**Background**

We build belt-driven carriage axes for a large maker of packaging machines. Each axis needs a small servo motor with a position encoder and one keyed shaft, run from a separate 36 V DC drive. Our customer reopens prices every year, so we need a motor whose cost can hold and whose mounting face will not change.

**Goals**

- 200 W at 3,000 rpm: 0.64 N m continuous, 1.27 N m peak, 3,200 rpm at most.
- The drive can run brushed or brushless motors. It gives 7.5 A continuous and 15 A peak (rms if alternating), limits current and handles stopping.
- 1,024 lines per turn, with differential signals and a 5 V supply. The motor must start without first hunting for its position.
- Bearing life of 20,000 h at rated speed under full belt load.
- Damaged cables can be changed without disturbing the bearings.
- Price aim: EUR 60 delivered, at 20,000 motors a year.

**Constraints**

- Standard 60 mm servo face: pilot 50 h7, 3 mm high; four 5.5 mm holes on a 70 mm circle for M5 screws.
- Shaft 14 h6, ending 30 mm from the face, with a 5 mm key and an M4 thread in its end.
- Shaft loads: 245 N radial, 17.5 mm from the face, and 68 N pushing in.
- At most 90 mm behind the face. Cable exits on one side only, reaching no more than 55 mm from the axis. Mass up to 1.2 kg.
- IP65; dusty halls at 0 to 40 °C, with occasional hosing.
- The axes are horizontal and may coast when power is off.

The maker is a general small-motor firm with winding, machining, pressing, painting and electronics assembly. Outside suppliers offer castings, forgings, sintered parts, mouldings, extrusions, springs, rubber and sheet metal.

---

**200 W in a 60 mm square**

0.64 N m at 3,000 rpm is 0.64 × 314 = 201 W, so the shaft can be the rotor itself, with no gearing. The axis may coast, so there is no brake.

A brushed motor would need the simplest drive, but brushes wear out in a few thousand hours and leave dust in a sealed case. Against 20,000 h that settles it: permanent magnets turn, and three phases stand still, where their heat can reach the housing.

I choose ten poles in twelve slots. Each pole carries about 0.184 mWb, and the stator yoke is 2.2 mm thick at its thinnest. Four poles with the same total flux would need 2.5 times that, 5.5 mm, and the extra would come out of a slot only 8.2 mm deep. Each tooth takes fourteen turns of 0.85 mm wire, and four coils in series make a phase of 56 turns.

Torque per rms ampere is 1.5 × 5 × 56 × 0.933 × 0.184 mWb × √2 = 0.102 N m cold. I expect 0.096 warm, and about 0.06 N m of drag. Rated torque then takes 0.70/0.096 = 7.3 A and peak torque 1.33/0.096 = 13.9 A. At 3,200 rpm the voltage between leads peaks at √3 × 5 × 335 × 9.61 mWb = 27.9 V. Under load I estimate 32.7 V, too near 36 V to be sure until the drive's own voltage drop is known.

The stack is 58 sheets of 0.5 mm, 29 mm long, with a 31 mm bore. The drive's 7.5 A sets that length: 55 sheets would give 0.091 N m per ampere warm, so rated torque would take 0.70/0.091 = 7.7 A, and 7.5 A would yield only 0.62 N m. The other three cost some steel, copper and magnet. The rotor measures 30 mm over its glass band, so the running gap is 0.5 mm. Ten NdFeB arcs are glued between ribs on a laminated core. At 3,200 rpm each 4.0 g magnet pulls outward with only about 6 N, so 0.2 mm of tape is ample: it sees under 2 MPa and bears hundreds. Two brass discs are there to be drilled for balance.

**The belt pulls the front bearing**

The front bearing's middle lies 8.5 mm behind the face, and the rear one's 59.5 mm. The belt load acts 26 mm in front of the first, over a span of 51 mm. The front bearing carries 245 × 77/51 = 370 N and the rear one 125 N.

A 6002 in front, rated at 5.6 to 5.85 kN, lands on about 20,000 h with nothing in hand. A 6202 at 7.65 kN gives (7,650/370)³ million turns, or 49,100 h at 3,000 rpm. I take the 6202, with a 6000 at the rear.

Under the front bearing the 15 mm C45 shaft sees 245 × 26/331 = 19 MPa. Its snap-ring groove sees 245 × 20.5/287 = 17 MPa, or 87 MPa with a notch factor of 5, against about 250 MPa in fatigue, so the standard shaft sets the diameter, not strength.

The front bearing sits between a shoulder and a circlip and locates the shaft. The rear one slides, and a wave washer loads it with 40 N. The 68 N push exceeds that preload, so a snap ring in front of the 6202's inner ring stops the shaft from moving back. It has no lugs and is 17.9 mm across, so it passes the flange's 20 mm throat before the seal goes in.

**Four pieces of aluminium**

One deep die-cast can would save a joint. But inside draft of 3° over 44.5 mm is 2.33 mm, nearly the whole 2.5 mm wall left at the flats. An extruded length of 6063-T6 has no draft, and boring brings it true. The two end shields and the encoder cover are short and full of bosses and pockets, so A380 die castings suit them. At 20,000 a year, milling them from solid would not fit the EUR 60. Castings get about 0.5 mm of stock at the bearings, the shaft seal, the body joints and the mounting face, and are turned there.

Corner channels run the length of the body to give the M5 mounting screws a way in. The body screws stand beside the middle of each flat, in two opposite pinwheels: one holds flange and shield, the other holds the cover. The cover can then come off while the shield stays put.

The stack is 55.1 mm outside in a 55 mm bore. At 95 °C aluminium outgrows steel by about 0.047 mm, so 0.053 mm of grip remains at nominal size, and 0.015 mm at the worst limits. The housing goes on at 170 °C.

**Coil ends without loose wires**

Film liners insulate the slots, and glass-filled nylon stars cover the stack's ends. All 24 coil ends run straight into a ring-shaped heavy-copper board, which makes the series links and the star point. Hand-joined wires would need more length and labour. Three short leads leave through a window in the housing. The rear bearing's boss stands inside the ring's bore, which saves length.

**Knowing the angle**

An optical disc gives 1,024 lines easily, but wants clean air and careful centring. A 6 mm magnet on the shaft's end, read by an angle chip, tolerates grease and costs less, so the price decides for it. The chip also knows the absolute angle, which goes out on a fourth signal pair so that the drive can start at once. A moulded spacer sets the board 2.9 mm from the magnet.

**Two cables on one side**

Power and signal have separate chambers. The power gland points toward the shaft end, because the encoder elbow lies right behind it on the same side. The elbow's spout turns sideways, clear of the power outlet. In the gland a slit cone closes on the sheath. In the elbow a crimped hexagonal ferrule in a pocket takes pull and twist.

The phases are crimped to the stator's leads under the outlet, and earth is screwed to the housing there. For a new power cable the outlet comes off, the splices are cut and the earth lug is unscrewed. The encoder cable ends in a plug under the cover.

Power outlet, nut and elbow are PA6-GF30 mouldings with about 1° of draft on most walls. Pads, bushes and grommet are EPDM, the cover gasket is silicone, and O-rings close both housing joints. Bearings, circlip, snap ring, seal, O-rings and screws are catalogue sizes.

**Building it**

1. Wind, solder, test, varnish and bake the stator, then drop it into the hot housing from the rear.
2. Press the rotor into the flange's bearing, add the snap ring and guide the rotor in from the front.
3. Fit the rear shield with its wave washer, then the shaft seal.
4. Screw in the magnet holder, fit spacer and board, and write the zero with the rotor held by direct current.
5. Splice the power cable, close its outlet, plug in the encoder and close the cover.

**Against the brief**

- Power and speed: 201 W by calculation. Continuous duty at 40 °C is to be tested. The wire runs at 7.3/0.567 = 12.9 A/mm² and the copper loses about 22 W cold, so the motor relies on a metal mounting plate. There is no temperature sensor. The winding's heat on the buyer's plate must be worked out, and a thermistor added if the drive's current limit can't protect it.
- Continuous current: 7.3 A calculated against 7.5 A. On the buyer's drive the warm motor should give 7.5 × 0.096 − 0.06 = 0.66 N m. Both are to be measured on a warm motor, because drag and warm torque are estimates.
- Peak torque: 13.9 A calculated against 15 A; to be tested. 3,200 rpm on 36 V: to be tested.
- Encoder: 1,024 lines, differential signals and 5 V are met: the MT6701 chip gives up to 1,024 and the AM26C31 sends them in pairs, both on 5 V. Neither is drawn yet. Accuracy, and starting with the buyer's drive, are to be tested; the buyer must say if it reads the angle signal.
- Bearing life: met by load, 49,100 h against 20,000 h. Grease life may be shorter in a hot motor; it has to be worked out from the bearings' temperature and is to be tested.
- Standard face and shaft: met, with pilot 50 h7 × 3 mm, four 5.5 mm holes on 70 mm, shaft 14 h6 to 30 mm, 5 mm key and M4 thread. The 14 mm diameter starts 5 mm in front of the face, which leaves 25 mm for the pulley. The seal stands 0.5 mm past the pilot, so the plate needs a clear bore there. M5 socket heads fit, but washers do not. The buyer has yet to accept the clear bore and screws without washers.
- Length: met, 80.8 mm of 90. Reach of the exits: met, 46 mm of 55, on one side. Mass: met on an estimate of 1.0 kg against 1.2.
- Cable change: met. Each new power cable shortens the stator's leads a little, and a new encoder cable means breaking the inspection seal across the cover's joint.
- IP65: to be tested.
- Price: not costed; quotes for 20,000 a year must show EUR 60, and for how long it holds. The magnetic encoder, the extruded housing and the die-cast ends serve it.

Two weak spots remain. At the tightest limits and 0 °C the shrink fit can load the housing's thin walls to 0.151/55 × 70,000 = 192 MPa, above the 170 MPa minimum yield strength of 6063-T6, so bore and stack need closer tolerances, then a test. And the power cable has only about 23 mm between its nut and the plane of the mounting face, so a wide plate needs a notch there. The buyer must give its width; if it can't be notched, the outlet must turn.

design.py (build123d, millimetres) builds the pieces and their assembly, and ends with product, the parts list, where each made piece names the folder of its shop programs. Its other words: bodies: what moves as one, the first standing still; joins: how the copies of a body hold; joints: a tree, each at 0 in the pose drawn; cables: drawn only; order: each copy with the way it comes from, and how far; show: about six seconds of the product at work; stands: false if it is held, hung or bolted down; mounted: what a wall, door or bench holds; in_place: wound, tied or threaded where it sits; yearly: how many are made in a year; spec: the ratings, loads, sizes and flows of such a product; drives: what moves each axis; tolerances: datums, sizes and fits that matter, by piece. Part 1 of 2:

FILE: design.py
"""36 V, 200 W brushless servo motor: 60 mm flange, 10 poles in 12 slots, 1024-line magnetic encoder, IP65."""

import functools
import math

from build123d import *


# ---- Body: heights from the back of the encoder cover
FRAME = 60
COVER_H = 20
SEAL_T = 1  # gasket and pads, free
SEAL_GAP = 0.8  # the same, drawn down to their stops
SHIELD_T = 3.5
HOUSING_L = 44.5
FLANGE_H = 12
HOUSING_Z = COVER_H + SEAL_GAP + SHIELD_T
FACE_Z = HOUSING_Z + HOUSING_L + FLANGE_H
LOBE_W = 39.4  # the four flats between the corner channels
CHANNEL_AF = 61  # across the floors of opposite channels
LOBE_R = 1.6
CHANNEL_R = 1
SCREW_OUT = 27  # body screws stand in pinwheels: this far out,
SCREW_ASIDE = 16.5  # and this far beside the middle of a flat
M3_CLEAR = 3.4
M2_CLEAR = 2.4
TAPS = {2: (0.4, 1.6), 2.5: (0.45, 2.05), 3: (0.5, 2.5), 4: (0.7, 3.3)}  # ISO metric: pitch, tap drill
DRILL_POINT = 140
LEAD = 0.4  # lead-in chamfers
STOCK = 0.5  # on the machined faces of die castings
DRAFT_OUT = 1.5  # die castings
DRAFT_IN = 3
DRAFT = 1  # mouldings

# ---- Front flange: origin in the mounting face, the usual 60 mm servo face (pilot 50 h7, 4 x 5.5 on a 70 circle)
PLATE_W = 60.3  # at the parting line; draft brings it just under 60 at the mounting face
PLATE_T = 8
PLATE_R = 5
PLATE_EDGE = 0.7  # the rounded edge under its corners
PARTING_Z = PLATE_EDGE - PLATE_T
MOUNT_PCD = 70
MOUNT_D = 5.5
PILOT_D = 50
PILOT_H = 3
RECESS_D = 44.5
RIB_TOP = 1.5
RIB_W = 5
RIBS = 6
POCKET_D = 42.4
POCKET_FLOOR = -1
HUB_D = 28
HUB_TOP = 2.7
NOTCH_W = 7
NOTCH_DEPTH = 4.3
NOTCH_R = 0.5
SEAL_OD = 23  # radial shaft seal 15 x 23 x 5
SEAL_W = 5
SEAL_SEAT = -1.5
THROAT_D = 20
RELIEF_D, RELIEF_H = 26, 0.5  # clears the inner ring
FRONT_BEARING = (15, 35, 11)  # 6202
FRONT_SEAT = -3
CLIP_T, CLIP_GROOVE_D, CLIP_GROOVE_W = 1.5, 37, 1.6  # DIN 472 35 x 1.5
CLIP_Z = FRONT_SEAT - FRONT_BEARING[2] - CLIP_GROOVE_W
FRONT_BOSS_D, FRONT_BOSS_END, BOSS_BEVEL = 40.5, -16.8, 0.8
BOSS_FILM = (48, 34, 0.2)  # stuck on the boss, between it and the coil ends: outside, bore, thickness
FRONT_ROOM_D = 51
CORED_D = 3.2  # lightening holes in the lobe ends that have no screw
SPIGOT_H = 3.2  # both shields
SPIGOT_PLAY = 0.04

# ---- Housing: origin in its rear face
STATOR_D = 55
FRONT_BORE = 54
RAW_BORE = 53  # as extruded
ORING_ID, ORING_CORD = 55, 1
GLAND_D, GLAND_H = 58, 0.75  # counterbores for the O-rings
STACK_START = 6.4
BODY_TAP, BODY_DRILL = 6.5, 8.5  # depths
WINDOW_W, WINDOW_H, WINDOW_R, WINDOW_AT = 9, 6, 2, 6  # for the phase leads
LINING_T, LINING_DEPTH = 0.8, 1.8  # the outlet pad lines that window
OUTLET_AT = 9.5  # middle of the power outlet
SMALL_TAP, SMALL_DRILL = 3.6, 4.2  # depths of the M2 holes
EARTH_Y, EARTH_AT, EARTH_TURN = 5.5, 12.5, -100  # the lug points to the rear, beside the window

# ---- Stator: origin in the rear face of the stack, a tooth on +x
SHEET = 0.5
SHEETS = 58
STACK_L = SHEET * SHEETS
STACK_Z = HOUSING_Z + STACK_START
SHRINK_FIT = 0.1  # still tight with the housing at 95 C
WELDS, WELD_GROOVE_D = 3, 1.6  # the seams that hold the stack lie in grooves
STATOR_BORE = 31
SLOTS = 12
TOOTH_W = 3.9
TOOTH_SHOULDER = 16.3
SLOT_FLOOR = 24.5
SLOT_MOUTH = 2.4  # the winding needle is 1.65 wide; a lane of 1.95 stays free for it between finished coils
SLOT_R = 0.3
PEG_AT, PEG_HOLE, PEG_D, PEG_H, PEGS = 25.3, 1.5, 1.3, 1.4, 3
LINER_T, LINER_R = 0.2, 0.25
LINER_CUFF = 1  # stands out of each end of the stack, and laps the insulator
CAP_T = 1.5
CAP_OD = 53
CAP_WALL_H, CAP_RIM_H = 3.5, 2.8  # inner and outer walls
CAP_INNER = 15.6
CAP_GAP = 6.8  # between the outer walls, at each tooth
CAP_PARTING = LINER_CUFF + 0.1
GUIDE_W, GUIDE_L = 0.9, 1.1  # ribs that place the coil ends
WIRE_D = 0.85  # grade 1 enamel, 180 C, 0.91 over all; the enamel is left off
WIRE_PITCH = 0.92
WIRE_BEND = 1.2
WIRE_GAP = 0.05
FIRST_LAYER, SECOND_LAYER = 8, 6  # turns
RING_DROP = 5.4  # stack to connection ring
RING_OD, RING_ID = 51, 31.2
BOARD_T = 1.6
TAIL_HOLE, TAIL_PROUD = 1.25, 0.6
LEAD_HOLE, LEAD_X, LEAD_PITCH = 1.4, -18.2, 3.1
COIL_LAST = SLOT_FLOOR - LINER_T - WIRE_GAP - WIRE_D / 2
COIL_SIDE = TOOTH_W / 2 + LINER_T + WIRE_GAP + WIRE_D / 2
COIL_ENDS = [(COIL_LAST, COIL_SIDE), (COIL_LAST, -COIL_SIDE - WIRE_PITCH)]  # start, finish
LEAD_PADS = [(LEAD_X, WIRE_PITCH / 2 + k * LEAD_PITCH) for k in (1, 0, -1)]  # U, V, W

# ---- Rotor: the shaft's origin lies in the mounting face
SHAFT_D = 14  # h6
SHAFT_OUT = 30
SHAFT_USABLE = 25
KEY_W, KEYWAY_L, KEYWAY_DEPTH = 5, 22.5, 3  # DIN 6885, on the far side
KEY_L, KEY_FIT = 16, 0.02  # keyway P9
END_TAP, END_DRILL, END_SINK = 12, 15, 5.6  # M4
LAND_D, LAND_LEAD = 14.96, 0.8  # under the seal's lips, and the ramp that leads them on
SNAP_T, SNAP_B, SNAP_GAP = 1, 1.8, 2.5  # snap ring in front of the inner ring
SNAP_GROOVE_D, SNAP_GROOVE_W = 14.3, 1.1  # as for DIN 471 15 x 1
BEARING_FIT = 0.01  # k5
COLLAR_D = 19
CORE_BORE, CORE_FIT = 15, 0.04  # on a straight knurl
CORE_D = 24.6
ROTOR_SHEETS = 59
ROTOR_L = SHEET * ROTOR_SHEETS
ROTOR_Z = STACK_Z - (ROTOR_L - STACK_L) / 2
POLES = 10
CORE_RIB_W, CORE_RIB_H, CORE_RIB_R = 0.9, 0.6, 0.25
CORE_PIN_D, CORE_PIN_AT = 1.5, 10  # stacking holes
MAGNET_OD, MAGNET_ARC, GLUE = 29.6, 31, 0.03
BAND_T = 0.2
DISC_D, DISC_T = 26, 2  # each rotor is balanced by drilling into them
REAR_BEARING = (10, 26, 8)  # 6000
REAR_TOP = 1  # rear bearing's front face above the housing's rear face
SHOULDER_D = 13
HOLDER_AF, HOLDER_L = 8, 4.8  # hexagon head of the magnet holder
STEM_D, STEM_L, STEM_PLAY, STEM_BORE_L = 6, 2.6, 0.02, 3  # its pilot in the shaft's end
STUD_L, STUD_RELIEF, STUD_NECK_D = 5.4, 1.2, 3  # its M4 stud
STUD_TAP, STUD_DRILL = 9.2, 11  # depths in the shaft
SENSE_D, SENSE_H = 6, 2.5  # encoder magnet
COLLAR_TOP = FRONT_SEAT - FRONT_BEARING[2]
CORE_TOP = ROTOR_Z + ROTOR_L + DISC_T - FACE_Z
CORE_END = ROTOR_Z - DISC_T - FACE_Z
JOURNAL_TOP = HOUSING_Z + REAR_TOP - FACE_Z
SHAFT_END = JOURNAL_TOP - REAR_BEARING[2] - 0.3

# ---- Rear shield: origin in its front face
WALL = 2
SHIELD_ROOM_D, SHIELD_ROOM_H = 52, 2.2
REAR_BOSS_D = 30
REAR_PLAY = 0.02  # the outer ring slides
WAVE_H, WAVE_PRESS = 1.4, 0.2  # room for the wave washer, and how far it is drawn into the bearing
REAR_SEAT = REAR_TOP - REAR_BEARING[2] - WAVE_H
REAR_BOSS_END = REAR_SEAT - 1.8
REAR_THROAT_D = 18
REGISTER_D, REGISTER_H = 53, 1.5  # centres the cover and stops it on the gasket
REGISTER_END = -SHIELD_T - SEAL_GAP - REGISTER_H
LEAD_NOTCH_W = 9
POST_AT, POST_ANGLES, POST_D, POST_END = 20, (90, 240, 300), 5, -11.8
POST_TAP, POST_DRILL = 5.9, 7

# ---- Encoder
SPACER_H = 3.2
SPACER_RING_H, SPACER_WALL = 4, 1.5
BOARD_D, BOARD_FLAT = 47, 15.5  # the lead dives under one flat and turns back into its plug at the other
BOARD_Z = HOUSING_Z + POST_END - SPACER_H - BOARD_T
BOARD_PEG_AT, BOARD_PEG_D, BOARD_PEG_HOLE = 16.5, 1.4, 1.5
SOCKET = (4.1, 15.8, 4.3)  # JST GH, 10 ways, side entry, on the cover's side of the board
SOCKET_X = 11.5  # its mouth, across from the cable hole
PLUG = (5.7, 13.8, 2.9)
PLUG_IN = 3.1
LATCH_W, LATCH_T = 4, 0.5

# ---- Encoder cover: origin in its back
COVER_DRAFT = 1.2
COVER_ROOM_D = 51
COVER_EDGE_R = 1
HEAD_NOTCH_W, HEAD_NOTCH_H = 6.4, 3.6  # over the heads of the shield's screws
COVER_NOTCH_H = 4.5  # for its own screws
ELBOW_Z = 10
ELBOW_SEAT, ELBOW_SEAT_Y = 29.3, -11.5  # flat under the elbow, milled from there to the far edge
CABLE_HOLE = 7
GROMMET = (CABLE_HOLE + 0.2, 5.2, 4.6)  # lines that hole: outside, bore, length

# ---- Power outlet: origin on the housing between its screws, x toward the shaft end, z outward
BOX_L, BOX_W, BOX_H = 16, 17, 16
CHEEK_L, CHEEK_W = 15, 20.4
BOX_BEVEL = (2.7, 4.2)
BOX_EDGE_R = 0.8
BOX_WALL = 1.4
BASE_W, BASE_H = 31, 4
EAR_Y, EAR_W, EAR_H = 12.5, 6.6, 7
STOP_D = 4.6
NECK_D, NECK_AXIS, NECK_L = 13, 8.8, 5.1
NECK_LEAN = 14  # toward +y
NECK_BORE = 6.4
THREAD_D, THREAD_PITCH, THREAD_L, THREAD_RUNOUT = 10, 1, 5.3, 1.5
NUT_H, NUT_RIBBED, NUT_AF, NUT_RIBS, NUT_GAP = 9.7, 6, 12, 24, 0.5
NUT_PARTING = NUT_RIBBED - 0.6
NUT_CONE, NUT_TAP = 7, 6.4  # where its cone begins and its thread ends
POWER_CABLE_D, POWER_BUNDLE_D, POWER_CORE_D = 6, 4.2, 1.6
GLAND_BUSH = (8.6, POWER_CABLE_D - 0.2, 2.7)  # outside, bore, length
CLAW_D, CLAW_L, CLAW_CONE, CLAW_SLIT = 8.8, 2.2, 15, 1.2
CLAW_BITE = 0.25  # into the sheath
SPLICE = (2.8, POWER_CORE_D + 0.1, 6.5)  # outside, bore, length
SPLICE_AT, SPLICE_SLOPE, SPLICE_PITCH, SPLICE_DROP = (0.6, -0.5, 5.9), 38, 3.4, 1.9  # the middle one lies lower
LUG_D, LUG_T, LUG_REACH, LUG_BARREL = 5, 0.5, 5.5, 4

# ---- Encoder elbow: origin on its seat at the cable hole, axes as for the outlet
ELBOW_W, ELBOW_H, ELBOW_L, ELBOW_EDGE_R = 11, 9.4, 9.3, 1
ELBOW_RIM, ELBOW_BASE_H = 0.5, 3
ELBOW_EARS, ELBOW_EAR_W = [(6.8, -9), (7.3, 11), (-7.3, 11)], 5  # one on the near side, two beside the spout
ELBOW_WALL = 1.6
# The spout leads the cable out toward +y, clear of the power outlet. From inside out: ferrule, rib, bush, lip
SPOUT_W, SPOUT_H, SPOUT_AXIS, SPOUT_RIB = 10, 9, 4, 1.2
SIGNAL_CABLE_D, SIGNAL_BUNDLE_D, SIGNAL_PAIR_D = 4.5, 3.3, 1.1
FERRULE_AF, FERRULE_L, FERRULE_PLAY = 5.2, 3, 0.1  # crimped to a hexagon; its pocket takes pull, push and twist
BUSH_W, BUSH_BORE, BUSH_L = 7.5, 4.1, 4  # free
BUSH_ROOM_W, BUSH_PLAY = 7.2, 0.3  # its pocket squeezes it by a fifth, and lets it bulge at each end
FERRULE_Y = ELBOW_W / 2 + FERRULE_PLAY
BUSH_Y = FERRULE_Y + FERRULE_L + FERRULE_PLAY + SPOUT_RIB + BUSH_PLAY
SPOUT_L = BUSH_Y + BUSH_L + BUSH_PLAY + SPOUT_RIB

# ---- Labels, blank
FILM = 0.1
WARNING_SIDE, WARNING_R, WARNING_AT = 13.4, 0.6, (1, 42.6)
TAMPER_SIZE, TAMPER_R, TAMPER_AT = (12.4, 20), 1.5, (0.8, 18.4)

MIN_Z = (Align.CENTER, Align.CENTER, Align.MIN)
MAX_Z = (Align.CENTER, Align.CENTER, Align.MAX)


# ================================================================ shared sketches and patterns

def tan(degrees):
    return math.tan(math.radians(degrees))


def turned(x, y, degrees):
    c, s = math.cos(math.radians(degrees)), math.sin(math.radians(degrees))
    return x * c - y * s, x * s + y * c


POSTS = [turned(POST_AT, 0, a) for a in POST_ANGLES]
BOARD_PEGS = [turned(BOARD_PEG_AT, 0, a) for a in POST_ANGLES[:2]]


def pinwheel(hand):
    """Four screw places; hand -1 holds the flange and the shield, +1 the cover."""
    return [turned(hand * SCREW_ASIDE, -SCREW_OUT, 90 * k) for k in range(4)]


def outline(corners, plane=Plane.XY):
    """A face through (x, y) corners; a third number rounds that corner."""
    if sum(a[0] * b[1] - a[1] * b[0] for a, b in zip(corners, corners[1:] + corners[:1])) < 0:
        corners = corners[::-1]
    with BuildSketch() as sketch:
        with BuildLine():
            Polyline(*[c[:2] for c in corners], close=True)
        make_face()
        for x, y, *radius in corners:
            if radius:
                fillet(sketch.vertices().sort_by_distance((x, y, 0))[0], radius[0])
    return plane * sketch.face()


def facing_back(z):
    return Plane(origin=(0, 0, z), x_dir=(1, 0, 0), z_dir=(0, 0, -1))


def section(corners):
    """Half a section, as (radius, z), to be revolved about z."""
    return outline(corners, Plane.XZ)


def body_corners(inset=0.0):
    """The square with four corner channels that housing, shields and cover share."""
    flat, flank = FRAME / 2 - inset, LOBE_W / 2 - inset
    root = (CHANNEL_AF / 2 - inset) * math.sqrt(2) - flank
    quarter = [(flat, flank, LOBE_R), (root, flank, CHANNEL_R), (flank, root, CHANNEL_R), (flank, flat, LOBE_R)]
    return [(*turned(x, y, 90 * k), r) for k in range(4) for x, y, r in quarter]


def screw_notches(hand, width, z, corner=False):
    """Round-ended notches about a pinwheel's screws, open to the flat, and with corner to the channel too."""
    r = width / 2
    far = [(2 * r, r), (2 * r, -2 * r)] if corner else [(r, r, r - 0.01), (r, -2 * r)]
    face = outline([(hand * (SCREW_ASIDE + x), y - SCREW_OUT, *round_) for x, y, *round_ in [(-r, -2 * r), (-r, r, r - 0.01), *far]])
    return [Pos(0, 0, z) * Rot(0, 0, 90 * k) * face for k in range(4)]


def tapped_hole(size, thread, depth):
    """Half the section of a blind tapped hole, down from z = 0."""
    core = TAPS[size][1] / 2
    return section([(0, 0), (size / 2, 0), (size / 2, -thread), (core, -thread), (core, -depth), (0, -depth - core / tan(DRILL_POINT / 2))])


def tap(size, thread, depth):
    with BuildPart() as hole:
        revolve(tapped_hole(size, thread, depth), Axis.Z)
    return hole.part


def side_plane(out, z):
    """On the outlet side of the body: x toward the shaft end, z outward."""
    return Plane(origin=(-out, 0, z), x_dir=(0, 0, 1), z_dir=(-1, 0, 0))


# ================================================================ front flange

def notch_mouth(point):
    across, out = sorted((abs(point.X), abs(point.Y)))
    return out > FRAME / 2 - 0.5 and abs(across - SCREW_ASIDE) < NOTCH_W / 2 + 0.5 and -NOTCH_DEPTH - 0.01 < point.Z < 0


def flange_notches():
    with BuildPart() as notches:
        extrude(screw_notches(-1, NOTCH_W - 0.2, -NOTCH_DEPTH), amount=NOTCH_DEPTH + STOCK + 0.1, taper=-DRAFT_IN)
        fillet(notches.edges().group_by(Axis.Z)[0], NOTCH_R)
    return notches.solids()


@functools.cache
def flange_casting():
    """As it leaves the die, parted just above the underside of the plate."""
    lean, seat = tan(DRAFT_IN), FRONT_SEAT - STOCK
    bore, boss, room = FRONT_BEARING[1] / 2 - STOCK, FRONT_BOSS_D / 2, FRONT_ROOM_D / 2
    spigot_end, spigot = -FLANGE_H - SPIGOT_H, FRONT_BORE / 2 + STOCK
    with BuildPart() as casting:
        with BuildSketch(Plane.XY.offset(PARTING_Z)) as plate:
            RectangleRounded(PLATE_W, PLATE_W, PLATE_R)
        extrude(amount=STOCK - PARTING_Z, taper=DRAFT_OUT)
        extrude(-plate.sketch.face(), amount=PLATE_EDGE, taper=10)
        fillet(casting.faces().sort_by(Axis.Z)[0].edges(), PLATE_EDGE)
        extrude(outline(body_corners((FRAME - PLATE_W) / 2), facing_back(PARTING_Z)), amount=PARTING_Z + FLANGE_H + STOCK, taper=DRAFT_OUT)
        # pilot ring, recess and seal hub
        pilot = PILOT_D / 2 + STOCK
        revolve(section([(0, 0), (pilot + 1.2, 0), (pilot + 1.2, STOCK), (pilot + lean * PILOT_H, STOCK, 0.6), (pilot, PILOT_H), (RECESS_D / 2, PILOT_H, 0.4), (RECESS_D / 2 - 0.2, RIB_TOP, 0.4),
                         (HUB_D / 2, RIB_TOP), (HUB_D / 2 - 0.15, HUB_TOP, 0.5), (0, HUB_TOP)]), Axis.Z)
        # six pockets between the ribs
        with BuildSketch(facing_back(RIB_TOP)) as pockets:
            Circle(POCKET_D / 2)
            Circle(HUB_D / 2 + 0.2, mode=Mode.SUBTRACT)
            with PolarLocations(POCKET_D / 4, RIBS):
                Rectangle(POCKET_D, RIB_W, mode=Mode.SUBTRACT)
            fillet(pockets.vertices(), 1)
        extrude(amount=RIB_TOP - POCKET_FLOOR, taper=2 * DRAFT_IN, mode=Mode.SUBTRACT)
        fillet(casting.edges().filter_by_position(Axis.Z, POCKET_FLOOR - 0.01, POCKET_FLOOR + 0.01), 0.6)
        # spigot and bearing boss, with the room for the coil ends between them
        revolve(section([(0, -FLANGE_H), (spigot + 1.2, -FLANGE_H), (spigot + 1.2, -FLANGE_H - STOCK), (spigot + lean * SPIGOT_H, -FLANGE_H - STOCK, 0.6), (spigot, spigot_end), (room - 1, spigot_end), (room - 1, FRONT_BOSS_END), (0, FRONT_BOSS_END)]), Axis.Z)
        revolve(section([(boss - BOSS_BEVEL - 1, FRONT_BOSS_END - 1), (boss, FRONT_BOSS_END + BOSS_BEVEL), (boss + 0.75, seat, 1), (room - 0.65, seat, 1), (room + 0.15, FRONT_BOSS_END - 1)]),
                Axis.Z, mode=Mode.SUBTRACT)
        # cored bores
        seal, throat = SEAL_OD / 2 - STOCK, THROAT_D / 2 - STOCK
        revolve(section([(0, FRONT_BOSS_END), (bore + 0.2, FRONT_BOSS_END), (bore - 0.5, seat, 0.8), (throat + 0.15, seat), (throat, FRONT_SEAT + 1), (throat + 0.2, SEAL_SEAT + STOCK),
                         (seal - 0.1, SEAL_SEAT + STOCK), (seal + 0.15, HUB_TOP), (0, HUB_TOP)]), Axis.Z, mode=Mode.SUBTRACT)
        with Locations((0, 0, -PLATE_T)), PolarLocations(MOUNT_PCD / 2, 4, 45):
            Cone(MOUNT_D / 2 - 0.6, MOUNT_D / 2 - 0.15, PLATE_T + STOCK, align=MIN_Z, mode=Mode.SUBTRACT)
        with Locations((0, 0, -FLANGE_H - STOCK)):
            with Locations(*pinwheel(1)):
                Cone(CORED_D / 2, CORED_D / 2 - 0.45, PLATE_T + 1, align=MIN_Z, mode=Mode.SUBTRACT)
            with Locations(*pinwheel(-1)):
                Cone(M3_CLEAR / 2 - 0.55, M3_CLEAR / 2 - 0.1, FLANGE_H + STOCK - NOTCH_DEPTH, align=MIN_Z, mode=Mode.SUBTRACT)
        # notches for the flange screws, rounded where they break through the flats
        add(flange_notches(), mode=Mode.SUBTRACT)
        fillet([edge for edge in casting.edges() if notch_mouth(edge.center())], NOTCH_R)
    return casting.part


def flange_rear_profile():
    """Joint face and spigot, from outside in."""
    r, end = (FRONT_BORE - SPIGOT_PLAY) / 2, -FLANGE_H - SPIGOT_H
    return [(FRAME * 0.62, -FLANGE_H), (r, -FLANGE_H), (r, end + LEAD), (r - LEAD, end)]


def flange_bore_profile():
    """Bearing seat, shoulder, relief and throat, from the mouth in."""
    r, relief = FRONT_BEARING[1] / 2, FRONT_SEAT + RELIEF_H
    return [(r + LEAD, FRONT_BOSS_END), (r, FRONT_BOSS_END + LEAD), (r, FRONT_SEAT), (RELIEF_D / 2, FRONT_SEAT), (RELIEF_D / 2, relief), (THROAT_D / 2, relief), (THROAT_D / 2, SEAL_SEAT + 1)]


def flange_face_profile():
    """Mounting face and pilot, from outside in."""
    return [(FRAME * 0.72, 0), (PILOT_D / 2, 0), (PILOT_D / 2, PILOT_H - 0.3), (PILOT_D / 2 - 0.3, PILOT_H)]


def flange_seal_profile():
    return [(SEAL_OD / 2 + 0.2, HUB_TOP), (SEAL_OD / 2, HUB_TOP - LEAD), (SEAL_OD / 2, SEAL_SEAT), (THROAT_D / 2 - 1, SEAL_SEAT)]


def outside(profile, z):
    """What the lathe takes off between a profile and the height z."""
    return section([*profile, (profile[-1][0], z), (profile[0][0], z)])


def inside(profile):
    """What the lathe takes out of a bore."""
    return section([(0, profile[0][1]), *profile, (0, profile[-1][1])])


def make_front_flange():
    with BuildPart() as flange:
        add(flange_casting())
        revolve(outside(flange_rear_profile(), FRONT_BOSS_END), Axis.Z, mode=Mode.SUBTRACT)
        revolve(inside(flange_bore_profile()), Axis.Z, mode=Mode.SUBTRACT)
        revolve(outside(flange_face_profile(), PILOT_H + 1), Axis.Z, mode=Mode.SUBTRACT)
        revolve(inside(flange_seal_profile()), Axis.Z, mode=Mode.SUBTRACT)
        with Locations((0, 0, CLIP_Z)):
            Cylinder(CLIP_GROOVE_D / 2, CLIP_GROOVE_W, align=MIN_Z, mode=Mode.SUBTRACT)
        with PolarLocations(MOUNT_PCD / 2, 4, 45):
            Hole(MOUNT_D / 2)
        with Locations(*pinwheel(-1)):
            Hole(M3_CLEAR / 2)
    return flange.part


def make_boss_insulator():
    return tube(*BOSS_FILM)


# ================================================================ housing

def housing_bore_profile():
    """From the rear face to the front face."""
    shoulder, rear, front, gland = STACK_START + STACK_L, STATOR_D / 2, FRONT_BORE / 2, GLAND_D / 2
    return [(gland, 0), (gland, GLAND_H), (rear + LEAD, GLAND_H), (rear, GLAND_H + LEAD), (rear, shoulder), (front, shoulder),
            (front, HOUSING_L - GLAND_H - LEAD), (front + LEAD, HOUSING_L - GLAND_H), (gland, HOUSING_L - GLAND_H), (gland, HOUSING_L)]


def make_housing():
    with BuildPart() as housing:
        extrude(outline(body_corners()), amount=HOUSING_L)
        revolve(inside(housing_bore_profile()), Axis.Z, mode=Mode.SUBTRACT)
        body_tap = tap(3, BODY_TAP, BODY_DRILL)
        with Locations(*[(x, y, HOUSING_L) for x, y in pinwheel(-1)]):
            add(body_tap, mode=Mode.SUBTRACT)
        with Locations(*[Location((x, y, 0), (180, 0, 0)) for x, y in pinwheel(-1) + pinwheel(1)]):
            add(body_tap, mode=Mode.SUBTRACT)
        # under the power outlet: lead window, two screws and the earth screw
        side = side_plane(FRAME / 2, 0)
        with BuildSketch(side), Locations((WINDOW_AT, 0)):
            RectangleRounded(WINDOW_H, WINDOW_W, WINDOW_R)
        extrude(amount=-5, mode=Mode.SUBTRACT)
        with Locations(side), Locations((OUTLET_AT, EAR_Y), (OUTLET_AT, -EAR_Y)):
            add(tap(2, SMALL_TAP, SMALL_DRILL), mode=Mode.SUBTRACT)
        with Locations(side), Locations((EARTH_AT, EARTH_Y)):
            Cylinder(2.5 / 2, 5, align=MAX_Z, mode=Mode.SUBTRACT)
    return housing.part


# ================================================================ rear shield

@functools.cache
def shield_casting():
    """As it leaves the die, parted at the front of its rim."""
    lean, floor = tan(DRAFT_IN), -SHIELD_ROOM_H
    spigot, room, boss, bore = STATOR_D / 2 + STOCK, SHIELD_ROOM_D / 2, REAR_BOSS_D / 2, REAR_BEARING[1] / 2 - STOCK
    back, register, throat = -SHIELD_T - STOCK, REGISTER_D / 2, REAR_THROAT_D / 2
    with BuildPart() as casting:
        extrude(outline(body_corners(-0.02), facing_back(STOCK)), amount=SHIELD_T + 2 * STOCK, taper=DRAFT_OUT)
        # spigot, register for the cover and the bearing boss
        revolve(section([(0, SPIGOT_H), (spigot, SPIGOT_H), (spigot + lean * SPIGOT_H, STOCK, 0.6), (spigot + 1.2, STOCK), (spigot + 1.2, back),
                         (register + STOCK + 0.15, back, 0.6), (register + STOCK, REGISTER_END - STOCK),
                         (register - WALL, REGISTER_END - STOCK), (register - WALL - 0.25, floor - WALL, 0.8), (boss + STOCK + 0.2, floor - WALL, 0.8),
                         (boss + STOCK - 0.1, REAR_BOSS_END), (0, REAR_BOSS_END)]), Axis.Z)
        with Locations((0, 0, POST_END - STOCK)), Locations(*POSTS):
            Cone(POST_D / 2, POST_D / 2 + 0.3, -POST_END + STOCK - SHIELD_T, align=MIN_Z)
        # room for the connection ring, and the cored bearing seat
        revolve(section([(0, SPIGOT_H), (room + 0.1, SPIGOT_H), (room - 0.25, floor, 0.8), (boss + 0.2, floor, 0.8), (boss - 0.05, REAR_TOP), (bore + 0.2, REAR_TOP),
                         (bore - 0.3, REAR_SEAT + STOCK, 0.8), (throat + 0.2, REAR_SEAT + STOCK), (throat, REAR_BOSS_END), (0, REAR_BOSS_END)]), Axis.Z, mode=Mode.SUBTRACT)
        # way for the phase leads through the spigot
        half = LEAD_NOTCH_W / 2
        extrude(outline([(-half, REAR_TOP, 0.8), (half, REAR_TOP, 0.8), (half + 0.4, SPIGOT_H + 1), (-half - 0.4, SPIGOT_H + 1)], Plane.YZ.offset(-FRAME / 2)), amount=6, mode=Mode.SUBTRACT)
    return casting.part


def shield_front_profile():
    r = (STATOR_D - SPIGOT_PLAY) / 2
    return [(FRAME * 0.62, 0), (r, 0), (r, SPIGOT_H - LEAD), (r - LEAD, SPIGOT_H)]


def shield_bore_profile():
    r = (REAR_BEARING[1] + REAR_PLAY) / 2
    return [(r + LEAD, REAR_TOP), (r, REAR_TOP - LEAD), (r, REAR_SEAT), (REAR_THROAT_D / 2 - 1, REAR_SEAT)]


def shield_back_profile():
    """Gasket face and register."""
    r = (REGISTER_D - 2 * SPIGOT_PLAY) / 2
    return [(FRAME * 0.62, -SHIELD_T), (r, -SHIELD_T), (r, REGISTER_END + LEAD), (r - LEAD, REGISTER_END), (POST_AT + POST_D / 2 + 1, REGISTER_END)]


def make_rear_shield():
    with BuildPart() as shield:
        add(shield_casting())
        revolve(outside(shield_front_profile(), SPIGOT_H + 1), Axis.Z, mode=Mode.SUBTRACT)
        revolve(inside(shield_bore_profile()), Axis.Z, mode=Mode.SUBTRACT)
        revolve(outside(shield_back_profile(), REGISTER_END - 1), Axis.Z, mode=Mode.SUBTRACT)
        # the posts are faced; the boss, as cast, centres the encoder spacer
        with Locations((0, 0, POST_END)):
            Cylinder(FRAME / 2, 1, align=MAX_Z, mode=Mode.SUBTRACT)
        with Locations(*[Location((x, y, POST_END), (180, 0, 0)) for x, y in POSTS]):
            add(tap(2, POST_TAP, POST_DRILL), mode=Mode.SUBTRACT)
        with Locations(*pinwheel(-1), *pinwheel(1)):
            Hole(M3_CLEAR / 2)
    return shield.part


# ================================================================ encoder cover and gasket

def head_notches():
    """Room in the cover's rim for the heads of the shield's screws."""
    with BuildPart() as notches:
        extrude(screw_notches(-1, HEAD_NOTCH_W - 0.2, COVER_H - HEAD_NOTCH_H, True), amount=HEAD_NOTCH_H + 1, taper=-DRAFT_IN)
    return notches.solids()


@functools.cache
def cover_casting():
    """As it leaves the die, parted at its rim."""
    top, room = COVER_H + STOCK, COVER_ROOM_D / 2
    with BuildPart() as casting:
        extrude(outline(body_corners(), facing_back(top)), amount=top, taper=COVER_DRAFT)
        fillet(casting.faces().sort_by(Axis.Z)[0].edges(), COVER_EDGE_R)
        revolve(section([(0, WALL), (room - 0.75, WALL, 1.5), (room + 0.05, top), (0, top)]), Axis.Z, mode=Mode.SUBTRACT)
        add(head_notches(), mode=Mode.SUBTRACT)
        extrude(screw_notches(1, HEAD_NOTCH_W + 0.4, -1, True), amount=COVER_NOTCH_H + 1, taper=DRAFT_IN, mode=Mode.SUBTRACT)
    return casting.part


def cover_bore_profile():
    r = REGISTER_D / 2
    return [(r + LEAD, COVER_H), (r, COVER_H - LEAD), (r, COVER_H - REGISTER_H), (COVER_ROOM_D / 2 - 1, COVER_H - REGISTER_H)]


def make_encoder_cover():
    with BuildPart() as cover:
        add(cover_casting())
        split(bisect_by=Plane.XY.offset(COVER_H), keep=Keep.BOTTOM)
        revolve(inside(cover_bore_profile()), Axis.Z, mode=Mode.SUBTRACT)
        with Locations(*pinwheel(1)):
            Hole(M3_CLEAR / 2)
        # seat, cable hole and screws of the elbow
        seat = side_plane(ELBOW_SEAT, ELBOW_Z)
        with Locations(seat):
            with Locations((0, ELBOW_SEAT_Y)):
                Box(2 * COVER_H, FRAME, 1, align=(Align.CENTER, Align.MIN, Align.MIN), mode=Mode.SUBTRACT)
            Cylinder(CABLE_HOLE / 2, 6, align=MAX_Z, mode=Mode.SUBTRACT)
            with Locations(*ELBOW_EARS):
                add(tap(2, SMALL_TAP, SMALL_DRILL), mode=Mode.SUBTRACT)
    return cover.part


def make_cover_grommet():
    return tube(*GROMMET)


def make_cover_gasket():
    with BuildPart() as gasket:
        extrude(outline(body_corners(0.1)), amount=SEAL_T)
        Hole(REGISTER_D / 2 + 0.05)
        with Locations(*pinwheel(1)):
            Hole(M3_CLEAR / 2)
        extrude(screw_notches(-1, HEAD_NOTCH_W + 0.2, 0, True), amount=SEAL_T, mode=Mode.SUBTRACT)
    return gasket.part


# ================================================================ stator

def slot_corners(inset=0.0, reach=14.5):
    """The slot that follows the tooth on +x, drawn in by inset, from one side of its mouth round to the other."""
    half = 180 / SLOTS
    shoulder, floor, side, mouth = TOOTH_SHOULDER + inset, SLOT_FLOOR - inset, TOOTH_W / 2 + inset, SLOT_MOUTH / 2
    lip = shoulder * tan(half) - mouth / math.cos(math.radians(half))
    near = [turned(reach, -mouth, half), (shoulder, lip), (shoulder, side), (floor, side)]
    return near + [(floor, floor * tan(half))] + [turned(x, -y, 2 * half) for x, y in reversed(near)]


def stator_slot():
    return [c if k in (0, 8) else (*c, SLOT_R) for k, c in enumerate(slot_corners())]


def make_stator_lamination():
    with BuildPart() as lamination:
        with BuildSketch():
            Circle((STATOR_D + SHRINK_FIT) / 2)
            Circle(STATOR_BORE / 2, mode=Mode.SUBTRACT)
            with PolarLocations(0, SLOTS):
                add(outline(stator_slot()), mode=Mode.SUBTRACT)
            with PolarLocations(PEG_AT, PEGS):
                Circle(PEG_HOLE / 2, mode=Mode.SUBTRACT)
            with PolarLocations(STATOR_D / 2, WELDS, 360 / SLOTS):
                Circle(WELD_GROOVE_D / 2, mode=Mode.SUBTRACT)
        extrude(amount=SHEET)
    return lamination.part


def make_slot_liner():
    outer, inner = slot_corners(0)[1:-1], slot_corners(LINER_T)[1:-1]
    ends = [(TOOTH_SHOULDER + k * LINER_T, outer[0][1]) for k in (0, 1)]
    far = [turned(x, -y, 360 / SLOTS) for x, y in ends]
    corners = [ends[0], *[(*c, LINER_R + LINER_T) for c in outer[1:-1]], far[0], far[1], *[(*c, LINER_R) for c in inner[-2:0:-1]], ends[1]]
    with BuildPart() as liner:
        extrude(outline(corners), amount=STACK_L + 2 * LINER_CUFF)
    return liner.part


def round_the_stator(face):
    return [Rot(0, 0, k * 360 / SLOTS) * face for k in range(SLOTS)]


def insulator(wall_h):
    """The star that covers one end of the stack: a bar over each tooth between an inner and an outer wall. It slips between the liners' cuffs."""
    side, shoulder, floor = TOOTH_W / 2 - WIRE_GAP, TOOTH_SHOULDER + LINER_T, SLOT_FLOOR + WIRE_GAP
    with BuildPart() as star:
        with BuildSketch():
            Circle(CAP_OD / 2)
            RegularPolygon(floor, SLOTS, major_radius=False, rotation=180 / SLOTS, mode=Mode.SUBTRACT)
        extrude(amount=CAP_T)
        bar = outline([(-side, 0), (side, 0), (side, CAP_T, CAP_T - CAP_PARTING), (-side, CAP_T, CAP_T - CAP_PARTING)], Plane.YZ.offset(shoulder))
        inner = outline([(CAP_INNER, -side), (shoulder, -side), (shoulder, side), (CAP_INNER, side)])
        corner = [(floor, CAP_GAP / 2), (floor, floor * tan(180 / SLOTS)), turned(floor, -CAP_GAP / 2, 360 / SLOTS)]
        outer = outline(corner + [(x * 1.04, y * 1.04) for x, y in reversed(corner)])
        extrude(round_the_stator(bar), amount=floor - shoulder + 0.3)
        extrude(round_the_stator(inner), amount=CAP_PARTING)
        extrude(round_the_stator(Pos(0, 0, CAP_PARTING) * inner), amount=wall_h - CAP_PARTING, taper=DRAFT / 2)
        extrude(round_the_stator(Pos(0, 0, CAP_T) * outer), amount=CAP_RIM_H - CAP_T, taper=DRAFT / 2)
        with PolarLocations(PEG_AT, PEGS):
            Cylinder(PEG_D / 2, PEG_H, align=MAX_Z)
    return star.part


def make_front_insulator():
    return insulator(CAP_WALL_H)


def make_rear_insulator():
    """Its inner walls and its ribs carry the connection ring. Each coil end springs against a rib, in line with its hole."""
    with BuildPart() as star:
        add(insulator(RING_DROP))
        for _, y in COIL_ENDS:
            near, far = (math.copysign(abs(y) + WIRE_D / 2 + WIRE_GAP + k * GUIDE_W, -y) for k in (0, 1))
            rib = outline([(SLOT_FLOOR - GUIDE_L, near), (SLOT_FLOOR + 0.5, near), (SLOT_FLOOR + 0.5, far), (SLOT_FLOOR - GUIDE_L, far)], Plane.XY.offset(CAP_PARTING))
            extrude(round_the_stator(rib), amount=RING_DROP - CAP_PARTING, taper=DRAFT / 2)
    return star.part


def coil_path():
    """Corners (x, y, z, bend radius) of the wire round the tooth on +x: eight turns inward, six over the outer ones, where the slot is wide."""
    tail = -RING_DROP - BOARD_T - TAIL_PROUD
    place = [COIL_LAST - k * WIRE_PITCH for k in range(FIRST_LAYER)]
    side, rise, bend = COIL_SIDE, CAP_T + WIRE_GAP + WIRE_D / 2, WIRE_BEND
    path = [(place[0], side, tail, 0)]
    for k, x in enumerate(place):
        if k:
            path.append((x, side, -rise, bend))
        path += [(x, side, STACK_L + rise, bend), (x, -side, STACK_L + rise, bend), (x, -side, -rise - WIRE_PITCH * (x == place[-1]), bend)]
    side, rise, bend = side + WIRE_PITCH, rise + WIRE_PITCH, bend + WIRE_PITCH
    for k in range(SECOND_LAYER, 0, -1):
        path += [(place[k], side, -rise, bend), (place[k], side, STACK_L + rise, bend), (place[k - 1], -side, STACK_L + rise, bend), (place[k - 1], -side, -rise, bend)]
    return path[:-1] + [(place[0], -side, tail, 0)]


def make_coil():
    corners = coil_path()
    points = [Vector(c[:3]) for c in corners]
    with BuildPart() as coil:
        with BuildLine() as wire:
            here = points[0]
            for before, corner, after, (*_, radius) in zip(points, points[1:], points[2:], corners[1:]):
                coming, going = (corner - before).normalized(), (after - corner).normalized()
                Line(here, corner - coming * radius)
                here = corner + going * radius
                TangentArc(corner - coming * radius, here, tangent=coming)
            Line(here, points[-1])
        with BuildSketch(Plane(points[0], z_dir=(0, 0, 1))):
            Circle(WIRE_D / 2)
        sweep(path=wire.wire())
    return coil.part


def make_connection_ring():
    with BuildPart() as ring:
        with BuildSketch():
            Circle(RING_OD / 2)
            Circle(RING_ID / 2, mode=Mode.SUBTRACT)
            with PolarLocations(0, SLOTS), Locations(*COIL_ENDS):
                Circle(TAIL_HOLE / 2, mode=Mode.SUBTRACT)
            with Locations(*LEAD_PADS):
                Circle(LEAD_HOLE / 2, mode=Mode.SUBTRACT)
        extrude(amount=BOARD_T)
    return ring.part


# ================================================================ rotor

def shaft_front_profile(stock=0.0):
    """From the tip to the collar; stock is left on the ground diameters."""
    tip, land, seat = SHAFT_D / 2 + stock, LAND_D / 2 + stock, (FRONT_BEARING[0] + BEARING_FIT) / 2 + stock
    step = SHAFT_OUT - SHAFT_USABLE
    return [(SHAFT_D / 2 - 0.7, SHAFT_OUT), (tip, SHAFT_OUT - 0.7 - stock), (tip, step), (land, step - LAND_LEAD), (land, FRONT_SEAT + 0.5), (seat, FRONT_SEAT), (seat, COLLAR_TOP),
            (COLLAR_D / 2 - LEAD, COLLAR_TOP), (COLLAR_D / 2, COLLAR_TOP - LEAD)]


def shaft_rear_profile(stock=0.0):
    """From the encoder end to the collar."""
    journal, core = (REAR_BEARING[0] + BEARING_FIT) / 2, (CORE_BORE + CORE_FIT) / 2
    return [(journal - 0.3, SHAFT_END), (journal + stock, SHAFT_END + 0.3 + stock),
            (journal + stock, JOURNAL_TOP), (SHOULDER_D / 2, JOURNAL_TOP), (SHOULDER_D / 2, CORE_END - 1), (core - LEAD, CORE_END - 1), (core, CORE_END), (core, CORE_TOP), (COLLAR_D / 2, CORE_TOP)]


def shaft_bore_profile():
    """The seat of the magnet holder's pilot; its chamfer is the centre for grinding."""
    r, floor = STEM_D / 2, SHAFT_END + STEM_BORE_L
    return [(r + LEAD, SHAFT_END), (r, SHAFT_END + LEAD), (r, floor), (r - 0.6, floor)]


def make_shaft():
    with BuildPart() as shaft:
        revolve(section([(0, SHAFT_OUT), *shaft_front_profile(), *reversed(shaft_rear_profile()), (0, SHAFT_END)]), Axis.Z)
        with Locations((0, 0, SHAFT_OUT)):
            add(tap(4, END_TAP, END_DRILL), mode=Mode.SUBTRACT)
            Cone(0, END_SINK / 2, END_SINK / 2, align=MAX_Z, mode=Mode.SUBTRACT)
        revolve(section([(SNAP_GROOVE_D / 2, FRONT_SEAT), (COLLAR_D / 2, FRONT_SEAT), (COLLAR_D / 2, FRONT_SEAT + SNAP_GROOVE_W), (SNAP_GROOVE_D / 2, FRONT_SEAT + SNAP_GROOVE_W)]),
                Axis.Z, mode=Mode.SUBTRACT)
        revolve(inside(shaft_bore_profile()[:-1]), Axis.Z, mode=Mode.SUBTRACT)
        with Locations(Location((0, 0, SHAFT_END), (180, 0, 0))):
            add(tap(4, STUD_TAP, STUD_DRILL), mode=Mode.SUBTRACT)
        with BuildSketch(Plane.XZ.offset(KEYWAY_DEPTH - SHAFT_D / 2)), Locations((0, SHAFT_OUT)):
            SlotOverall(2 * KEYWAY_L - KEY_FIT, KEY_W - KEY_FIT, rotation=90)
        extrude(amount=-KEYWAY_DEPTH, mode=Mode.SUBTRACT)
    return shaft.part


def rotor_rim():
    """The core's outline: seats for the magnets between ten locating ribs."""
    with BuildSketch() as rim:
        Circle(CORE_D / 2)
        with PolarLocations(CORE_D / 2, POLES, 180 / POLES):
            RectangleRounded(2 * CORE_RIB_H, CORE_RIB_W, CORE_RIB_R)
    return rim.sketch


def make_rotor_lamination():
    with BuildPart() as lamination:
        extrude(rotor_rim(), amount=SHEET)
        Hole(CORE_BORE / 2)
        with PolarLocations(CORE_PIN_AT, 2):
            Hole(CORE_PIN_D / 2)
    return lamination.part


def make_balance_disc():
    bore, rim = CORE_BORE / 2, DISC_D / 2
    with BuildPart() as disc:
        revolve(section([(bore, 0), (rim, 0), (rim, DISC_T), (bore + LEAD, DISC_T), (bore, DISC_T - LEAD)]), Axis.Z)
    return disc.part


def holder_pocket_profile():
    """From the mouth of the magnet's pocket, where the origin lies, to its floor."""
    pocket = SENSE_D / 2 + GLUE
    return [(pocket + 0.3, 0), (pocket, 0.3), (pocket, SENSE_H)]


def holder_stem_profile():
    """From the tip of the M4 stud to the head."""
    stud, pilot, step = 4 / 2, (STEM_D - STEM_PLAY) / 2, HOLDER_L + STEM_L
    return [(stud - LEAD, step + STUD_L), (stud, step + STUD_L - LEAD), (stud, step), (pilot - 0.3, step), (pilot, step - 0.3), (pilot, HOLDER_L), (HOLDER_AF * 0.6, HOLDER_L)]


def make_magnet_holder():
    """Screwed into the shaft's end against its head, with thread lock; the pilot centres it."""
    stem = holder_stem_profile()[:-1]
    with BuildPart() as holder:
        with BuildSketch():
            RegularPolygon(HOLDER_AF / 2, 6, major_radius=False)
        extrude(amount=HOLDER_L)
        revolve(inside(stem), Axis.Z)
        with Locations((0, 0, HOLDER_L + STEM_L)):
            add(tube(STEM_D, STUD_NECK_D, STUD_RELIEF), mode=Mode.SUBTRACT)
        revolve(inside(holder_pocket_profile()), Axis.Z, mode=Mode.SUBTRACT)
    return holder.part


# ================================================================ encoder

def make_encoder_spacer():
    """Origin in the face that bears on the shield's posts; its ring slips over the bearing boss."""
    bore = REAR_BOSS_D / 2 + STOCK + 0.1
    with BuildPart() as spacer:
        revolve(section([(bore, 0), (bore + SPACER_WALL, 0), (bore + SPACER_WALL - 0.07, SPACER_RING_H), (bore + LEAD, SPACER_RING_H), (bore + 0.03, SPACER_RING_H - LEAD)]), Axis.Z)
        with BuildSketch() as leg:
            with Locations((POST_AT, 0)):
                Circle(POST_D / 2)
            with Locations((bore, 0)):
                Rectangle(POST_AT - bore, SPACER_WALL + 0.3, align=(Align.MIN, Align.CENTER))
        extrude([Rot(0, 0, a) * Rot(180, 0, 0) * leg.face() for a in POST_ANGLES], amount=SPACER_H, taper=DRAFT)
        with Locations(*POSTS):
            Hole(M2_CLEAR / 2)
        with Locations((0, 0, -SPACER_H)), Locations(*BOARD_PEGS):
            Cone(BOARD_PEG_D / 2 - 0.1, BOARD_PEG_D / 2, BOARD_T - 0.2, align=MAX_Z)
    return spacer.part


def make_encoder_board():
    with BuildPart() as board:
        with BuildSketch():
            Circle(BOARD_D / 2)
            Rectangle(2 * BOARD_FLAT, BOARD_D + 1, mode=Mode.INTERSECT)
            with Locations(*POSTS):
                Circle(M2_CLEAR / 2, mode=Mode.SUBTRACT)
            with Locations(*BOARD_PEGS):
                Circle(BOARD_PEG_HOLE / 2, mode=Mode.SUBTRACT)
        extrude(amount=BOARD_T)
    return board.part


# ================================================================ outlets

def box_block(length, width, height, bevel, z=0.0):
    """A drafted block with its front and rear top edges bevelled, and its edges rounded."""
    half = length / 2
    with BuildPart() as block:
        with BuildSketch(Plane.XY.offset(z)):
            Rectangle(length, width)
        extrude(amount=height - z, taper=DRAFT)
        side = [(-half, z), (half, z), (half, height - bevel[1]), (half - bevel[0], height), (bevel[0] - half, height), (-half, height - bevel[1])]
        extrude(outline(side, Plane.XZ), amount=width, both=True, mode=Mode.INTERSECT)
        fillet(block.edges().filter_by_position(Axis.Z, z + 0.1, height + 1), BOX_EDGE_R)
    return block.part


def outlet_room():
    return box_block(BOX_L - 2 * BOX_WALL, BOX_W, BOX_H - BOX_WALL - 1.2, (BOX_BEVEL[0] - 1.3, BOX_BEVEL[1] - 2), -1)


def neck_plane():
    """On the box's front wall, z along the cable."""
    return Plane(origin=(BOX_L / 2, 0, NECK_AXIS), x_dir=(0, 0, 1), z_dir=(*turned(1, 0, NECK_LEAN), 0))


def neck_axis():
    return Axis(neck_plane().origin, neck_plane().z_dir)


def neck_bore():
    end = NECK_L + THREAD_L
    with BuildPart() as bore:
        revolve(neck_plane() * section([(0, -3.5), (NECK_BORE / 2, -3.5), (NECK_BORE / 2 + 0.18, end), (0, end)]), neck_axis())
    return bore.part


def make_power_outlet():
    with BuildPart() as outlet:
        with BuildSketch(Plane.XY.offset(SEAL_GAP)):
            RectangleRounded(BOX_L, BASE_W, 1)
        extrude(amount=BASE_H - SEAL_GAP, taper=DRAFT)
        add(box_block(BOX_L - 0.1, BOX_W, BOX_H, BOX_BEVEL, BASE_H))
        add(box_block(CHEEK_L, CHEEK_W, BOX_H - 1, (BOX_BEVEL[0] - 0.5, BOX_BEVEL[1] - 1), BASE_H))
        with BuildSketch(Plane.XY.offset(BASE_H)):
            RectangleRounded(EAR_W, BASE_W - 0.3, 1)
        extrude(amount=EAR_H - BASE_H, taper=DRAFT)
        with Locations((0, EAR_Y), (0, -EAR_Y)):
            Cylinder(STOP_D / 2, SEAL_GAP, align=MIN_Z)
            Hole(M2_CLEAR / 2)
        # neck with the M10 x 1 gland thread
        neck, thread, end = NECK_D / 2, THREAD_D / 2, NECK_L + THREAD_L
        revolve(neck_plane() * section([(0, -4), (neck + 0.12, -4), (neck - 0.05, NECK_L), (thread, NECK_L), (thread, end - LEAD), (thread - LEAD, end), (0, end)]), neck_axis())
        add(outlet_room(), mode=Mode.SUBTRACT)
        add(neck_bore(), mode=Mode.SUBTRACT)
    return outlet.part

def make_outlet_pad():
    """Its collar keeps the phase leads off the edges of the housing's window."""
    room, window = BOX_L / 2 - BOX_WALL, (WINDOW_AT - OUTLET_AT, 0)
    with BuildPart() as pad:
        with BuildSketch():
            RectangleRounded(BOX_L, BASE_W, 1)
            with Locations((room, 0)):  # room for the earth lug
                RectangleRounded(LUG_D + 1.4, BOX_W, 0.8, align=(Align.MAX, Align.CENTER), mode=Mode.SUBTRACT)
            with Locations(Location((EARTH_AT - OUTLET_AT, EARTH_Y), EARTH_TURN)), Locations((0, -LUG_REACH / 2)):
                SlotCenterToCenter(LUG_REACH, 3.2, rotation=90, mode=Mode.SUBTRACT)
            with Locations((0, BASE_W / 2), (0, -BASE_W / 2)):
                SlotCenterToCenter(BASE_W - 2 * EAR_Y, STOP_D + 0.1, rotation=90, mode=Mode.SUBTRACT)
        extrude(amount=SEAL_T)
        with BuildSketch(), Locations(window):
            RectangleRounded(WINDOW_H, WINDOW_W, WINDOW_R)
        extrude(amount=-LINING_DEPTH)
        with BuildSketch(), Locations(window):
            RectangleRounded(WINDOW_H - 2 * LINING_T, WINDOW_W - 2 * LINING_T, WINDOW_R - LINING_T)
        extrude(amount=LINING_DEPTH, both=True, mode=Mode.SUBTRACT)
    return pad.part


def gland_nut(thread_d):
    """thread_d: the threaded bore, as cored or as tapped."""
    rim, core = NECK_D / 2, (THREAD_D - THREAD_PITCH) / 2
    mouth = [(THREAD_D / 2 + 0.3, 0), (THREAD_D / 2 + 0.1, THREAD_RUNOUT)]
    with BuildPart() as nut:
        revolve(section([(0, 0), (rim - 0.05, 0), (rim + 0.05, NUT_PARTING), (rim, NUT_H - 0.4), (rim - 0.4, NUT_H), (0, NUT_H)]), Axis.Z)
        with Locations((0, 0, NUT_RIBBED)), PolarLocations(NUT_AF / 2, 6):
            with Locations(Rot(0, -DRAFT, 0)):
                Box(2, NUT_AF, NUT_H, align=(Align.MIN, Align.CENTER, Align.MIN), mode=Mode.SUBTRACT)
        with PolarLocations(rim + 0.05, NUT_RIBS, 180 / NUT_RIBS):
            Cone(0.42, 0.32, NUT_PARTING, align=MIN_Z, mode=Mode.SUBTRACT)
        revolve(inside([*mouth, (thread_d / 2, THREAD_RUNOUT + 0.1), (thread_d / 2, NUT_TAP), (core, NUT_TAP + 0.1), (core - 0.02, NUT_CONE - 0.1),
                        (CLAW_D / 2, NUT_CONE), (CLAW_D / 2 - (NUT_H - NUT_CONE) * tan(CLAW_CONE), NUT_H)]), Axis.Z, mode=Mode.SUBTRACT)
    return nut.part


def make_gland_nut():
    return gland_nut(THREAD_D)


def tube(outer, bore, length):
    with BuildPart() as piece:
        Cylinder(outer / 2, length, align=MIN_Z)
        Hole(bore / 2)
    return piece.part


def make_gland_bush():
    return tube(*GLAND_BUSH)


def make_gland_claw():
    """A slit cone. The bush presses it into the nut, which closes its edge into the sheath; a pull on the cable draws it tighter."""
    cable = POWER_CABLE_D / 2
    with BuildPart() as claw:
        revolve(section([(cable - CLAW_BITE, 0), (CLAW_D / 2, 0), (CLAW_D / 2 - CLAW_L * tan(CLAW_CONE), CLAW_L), (cable, CLAW_L)]), Axis.Z)
        Box(CLAW_D, CLAW_SLIT, CLAW_L, align=(Align.MIN, Align.CENTER, Align.MIN), mode=Mode.SUBTRACT)
    return claw.part


def hood_plan(width, length):
    """Round at the rear, square at the front."""
    with BuildSketch() as plan:
        Circle(width / 2)
        Rectangle(length, width, align=(Align.MIN, Align.CENTER))
    return plan.sketch


def elbow_plan(ears=False):
    with BuildSketch() as plan:
        add(hood_plan(ELBOW_W + 2 * ELBOW_RIM, ELBOW_L + ELBOW_RIM))
        Rectangle(SPOUT_W + 2 * ELBOW_RIM, SPOUT_L + ELBOW_RIM, align=(Align.CENTER, Align.MIN))
        for x, y in ELBOW_EARS * ears:
            with Locations((x, y / 2) if x > 0 else (x / 2, y)):
                SlotCenterToCenter(abs(y if x > 0 else x), ELBOW_EAR_W, rotation=90 * (x > 0))
    return plan.sketch


def half_arch(width, height, z):
    """Across x: a drafted wall under half of a round roof."""
    r = width / 2
    half = [(0, z), (r + (height - r - z) * tan(DRAFT), z), (r, height - r)]
    with BuildSketch(Plane.YZ) as flank:
        with BuildLine():
            Polyline((0, height), *half)
            RadiusArc(half[-1], (0, height), -r)
        make_face()
    return flank.sketch.face()


def vault(width, height, start, end, z, draft=DRAFT):
    """An arch along y, from start to end, with drafted ends."""
    face, lean = half_arch(width, height, z), (height + 1 - z) * tan(draft)
    with BuildPart() as arch:
        extrude([Pos(0, start) * Rot(0, 0, turn) * face for turn in (90, -90)], amount=end - start, dir=(0, 1, 0))
        extrude(outline([(start, z), (end, z), (end - lean, height + 1), (start + lean, height + 1)], Plane.YZ), amount=width, both=True, mode=Mode.INTERSECT)
    return arch.part


def hood(width, height, length, z, edge_r):
    """An arch along x, closed at the rear by a quarter of a ball."""
    face = half_arch(width, height, z)
    with BuildPart() as dome:
        revolve(face, Axis.Z, 180)
        extrude([face, Rot(0, 0, 180) * face], amount=length + 1, dir=(1, 0, 0))
        split(bisect_by=Plane(origin=(length, 0, z), z_dir=(1, 0, tan(DRAFT))), keep=Keep.BOTTOM)
        fillet(dome.faces().sort_by(Axis.X)[-1].edges().sort_by(Axis.Z)[1:], edge_r)
    return dome.part


def elbow_body():
    with BuildPart() as body:
        extrude(Pos(0, 0, SEAL_GAP) * elbow_plan(True), amount=ELBOW_BASE_H - SEAL_GAP)
        add(hood(ELBOW_W, ELBOW_H, ELBOW_L, SEAL_GAP, ELBOW_EDGE_R))
        add(vault(SPOUT_W, SPOUT_H, 0, SPOUT_L, SEAL_GAP, 3 * DRAFT))
    return body.part


def elbow_room():
    """All of it is open toward the seat, so that the elbow goes down over the finished cable."""
    ferrule, cores, cable = FERRULE_AF + FERRULE_PLAY, SIGNAL_BUNDLE_D + 0.2, SIGNAL_CABLE_D + 0.1
    with BuildPart() as room:
        add(hood(ELBOW_W - 2 * ELBOW_WALL, ELBOW_H - ELBOW_WALL, ELBOW_L - ELBOW_WALL, 0, ELBOW_EDGE_R / 2))
        add(vault(cores, SPOUT_AXIS + cores / 2, 0, BUSH_Y, 0))
        add(vault(ferrule, SPOUT_AXIS + ferrule * 0.62, FERRULE_Y - 2 * FERRULE_PLAY, FERRULE_Y + FERRULE_L + 2 * FERRULE_PLAY, 0))
        add(vault(cable, SPOUT_AXIS + cable / 2, FERRULE_Y + 1, SPOUT_L + 2, 0))
        add(vault(BUSH_ROOM_W, SPOUT_AXIS + BUSH_ROOM_W / 2, BUSH_Y - BUSH_PLAY, BUSH_Y + BUSH_L + BUSH_PLAY, 0))
    return room.part


def make_encoder_elbow():
    with BuildPart() as elbow:
        add(elbow_body())
        with Locations(*ELBOW_EARS):
            Cylinder(STOP_D / 2, SEAL_GAP, align=MIN_Z)
            Hole(M2_CLEAR / 2)
        add(elbow_room(), mode=Mode.SUBTRACT)
    return elbow.part


def spout_plane(y):
    """Square to the encoder cable; z runs along it, out of the spout."""
    return Plane(origin=(0, y, SPOUT_AXIS), x_dir=(0, 0, 1), z_dir=(0, 1, 0))


def make_elbow_pad():
    """Pad and cable bush are one moulding, so the elbow's screws squeeze one seal without a joint."""
    with BuildPart() as pad:
        with BuildSketch():
            add(elbow_plan())
            add(hood_plan(ELBOW_W - 2 * ELBOW_WALL, ELBOW_L - ELBOW_WALL), mode=Mode.SUBTRACT)
            with Locations(*ELBOW_EARS):
                Circle(STOP_D / 2 + 0.05, mode=Mode.SUBTRACT)
        extrude(amount=SEAL_T)
        add(vault(BUSH_W, SPOUT_AXIS + BUSH_W / 2, BUSH_Y, BUSH_Y + BUSH_L, SEAL_T))
        with Locations(spout_plane(BUSH_Y)):
            Cylinder(BUSH_BORE / 2, BUSH_L, align=MIN_Z, mode=Mode.SUBTRACT)
    return pad.part


# ================================================================ labels

def warning_corners():
    return [(*turned(-WARNING_SIDE / math.sqrt(3), 0, 120 * k), WARNING_R) for k in range(3)]


def tamper_corners():
    return [(x * TAMPER_SIZE[0] / 2, y * TAMPER_SIZE[1] / 2, TAMPER_R) for x, y in ((1, 1), (-1, 1), (-1, -1), (1, -1))]


def make_warning_label():
    with BuildPart() as label:
        extrude(outline(warning_corners()), amount=FILM)
    return label.part


def make_inspection_seal():
    with BuildPart() as label:
        extrude(outline(tamper_corners()), amount=FILM)
    return label.part


# ================================================================ bought parts

def make_socket_screw(length):
    """ISO 4762 M3, with a knurled head."""
    with BuildPart() as screw:
        revolve(section([(0, -length), (1.15, -length), (1.5, 0.35 - length), (1.5, 0), (2.75, 0), (2.75, 2.7), (2.5, 3), (0, 3)]), Axis.Z)
        with BuildSketch(Plane.XY.offset(3)):
            RegularPolygon(1.25, 6, major_radius=False)
        extrude(amount=-1.65, mode=Mode.SUBTRACT)
        with BuildSketch(), PolarLocations(2.8, 24):
            RegularPolygon(0.15, 4)
        extrude(amount=3, mode=Mode.SUBTRACT)
    return screw.part
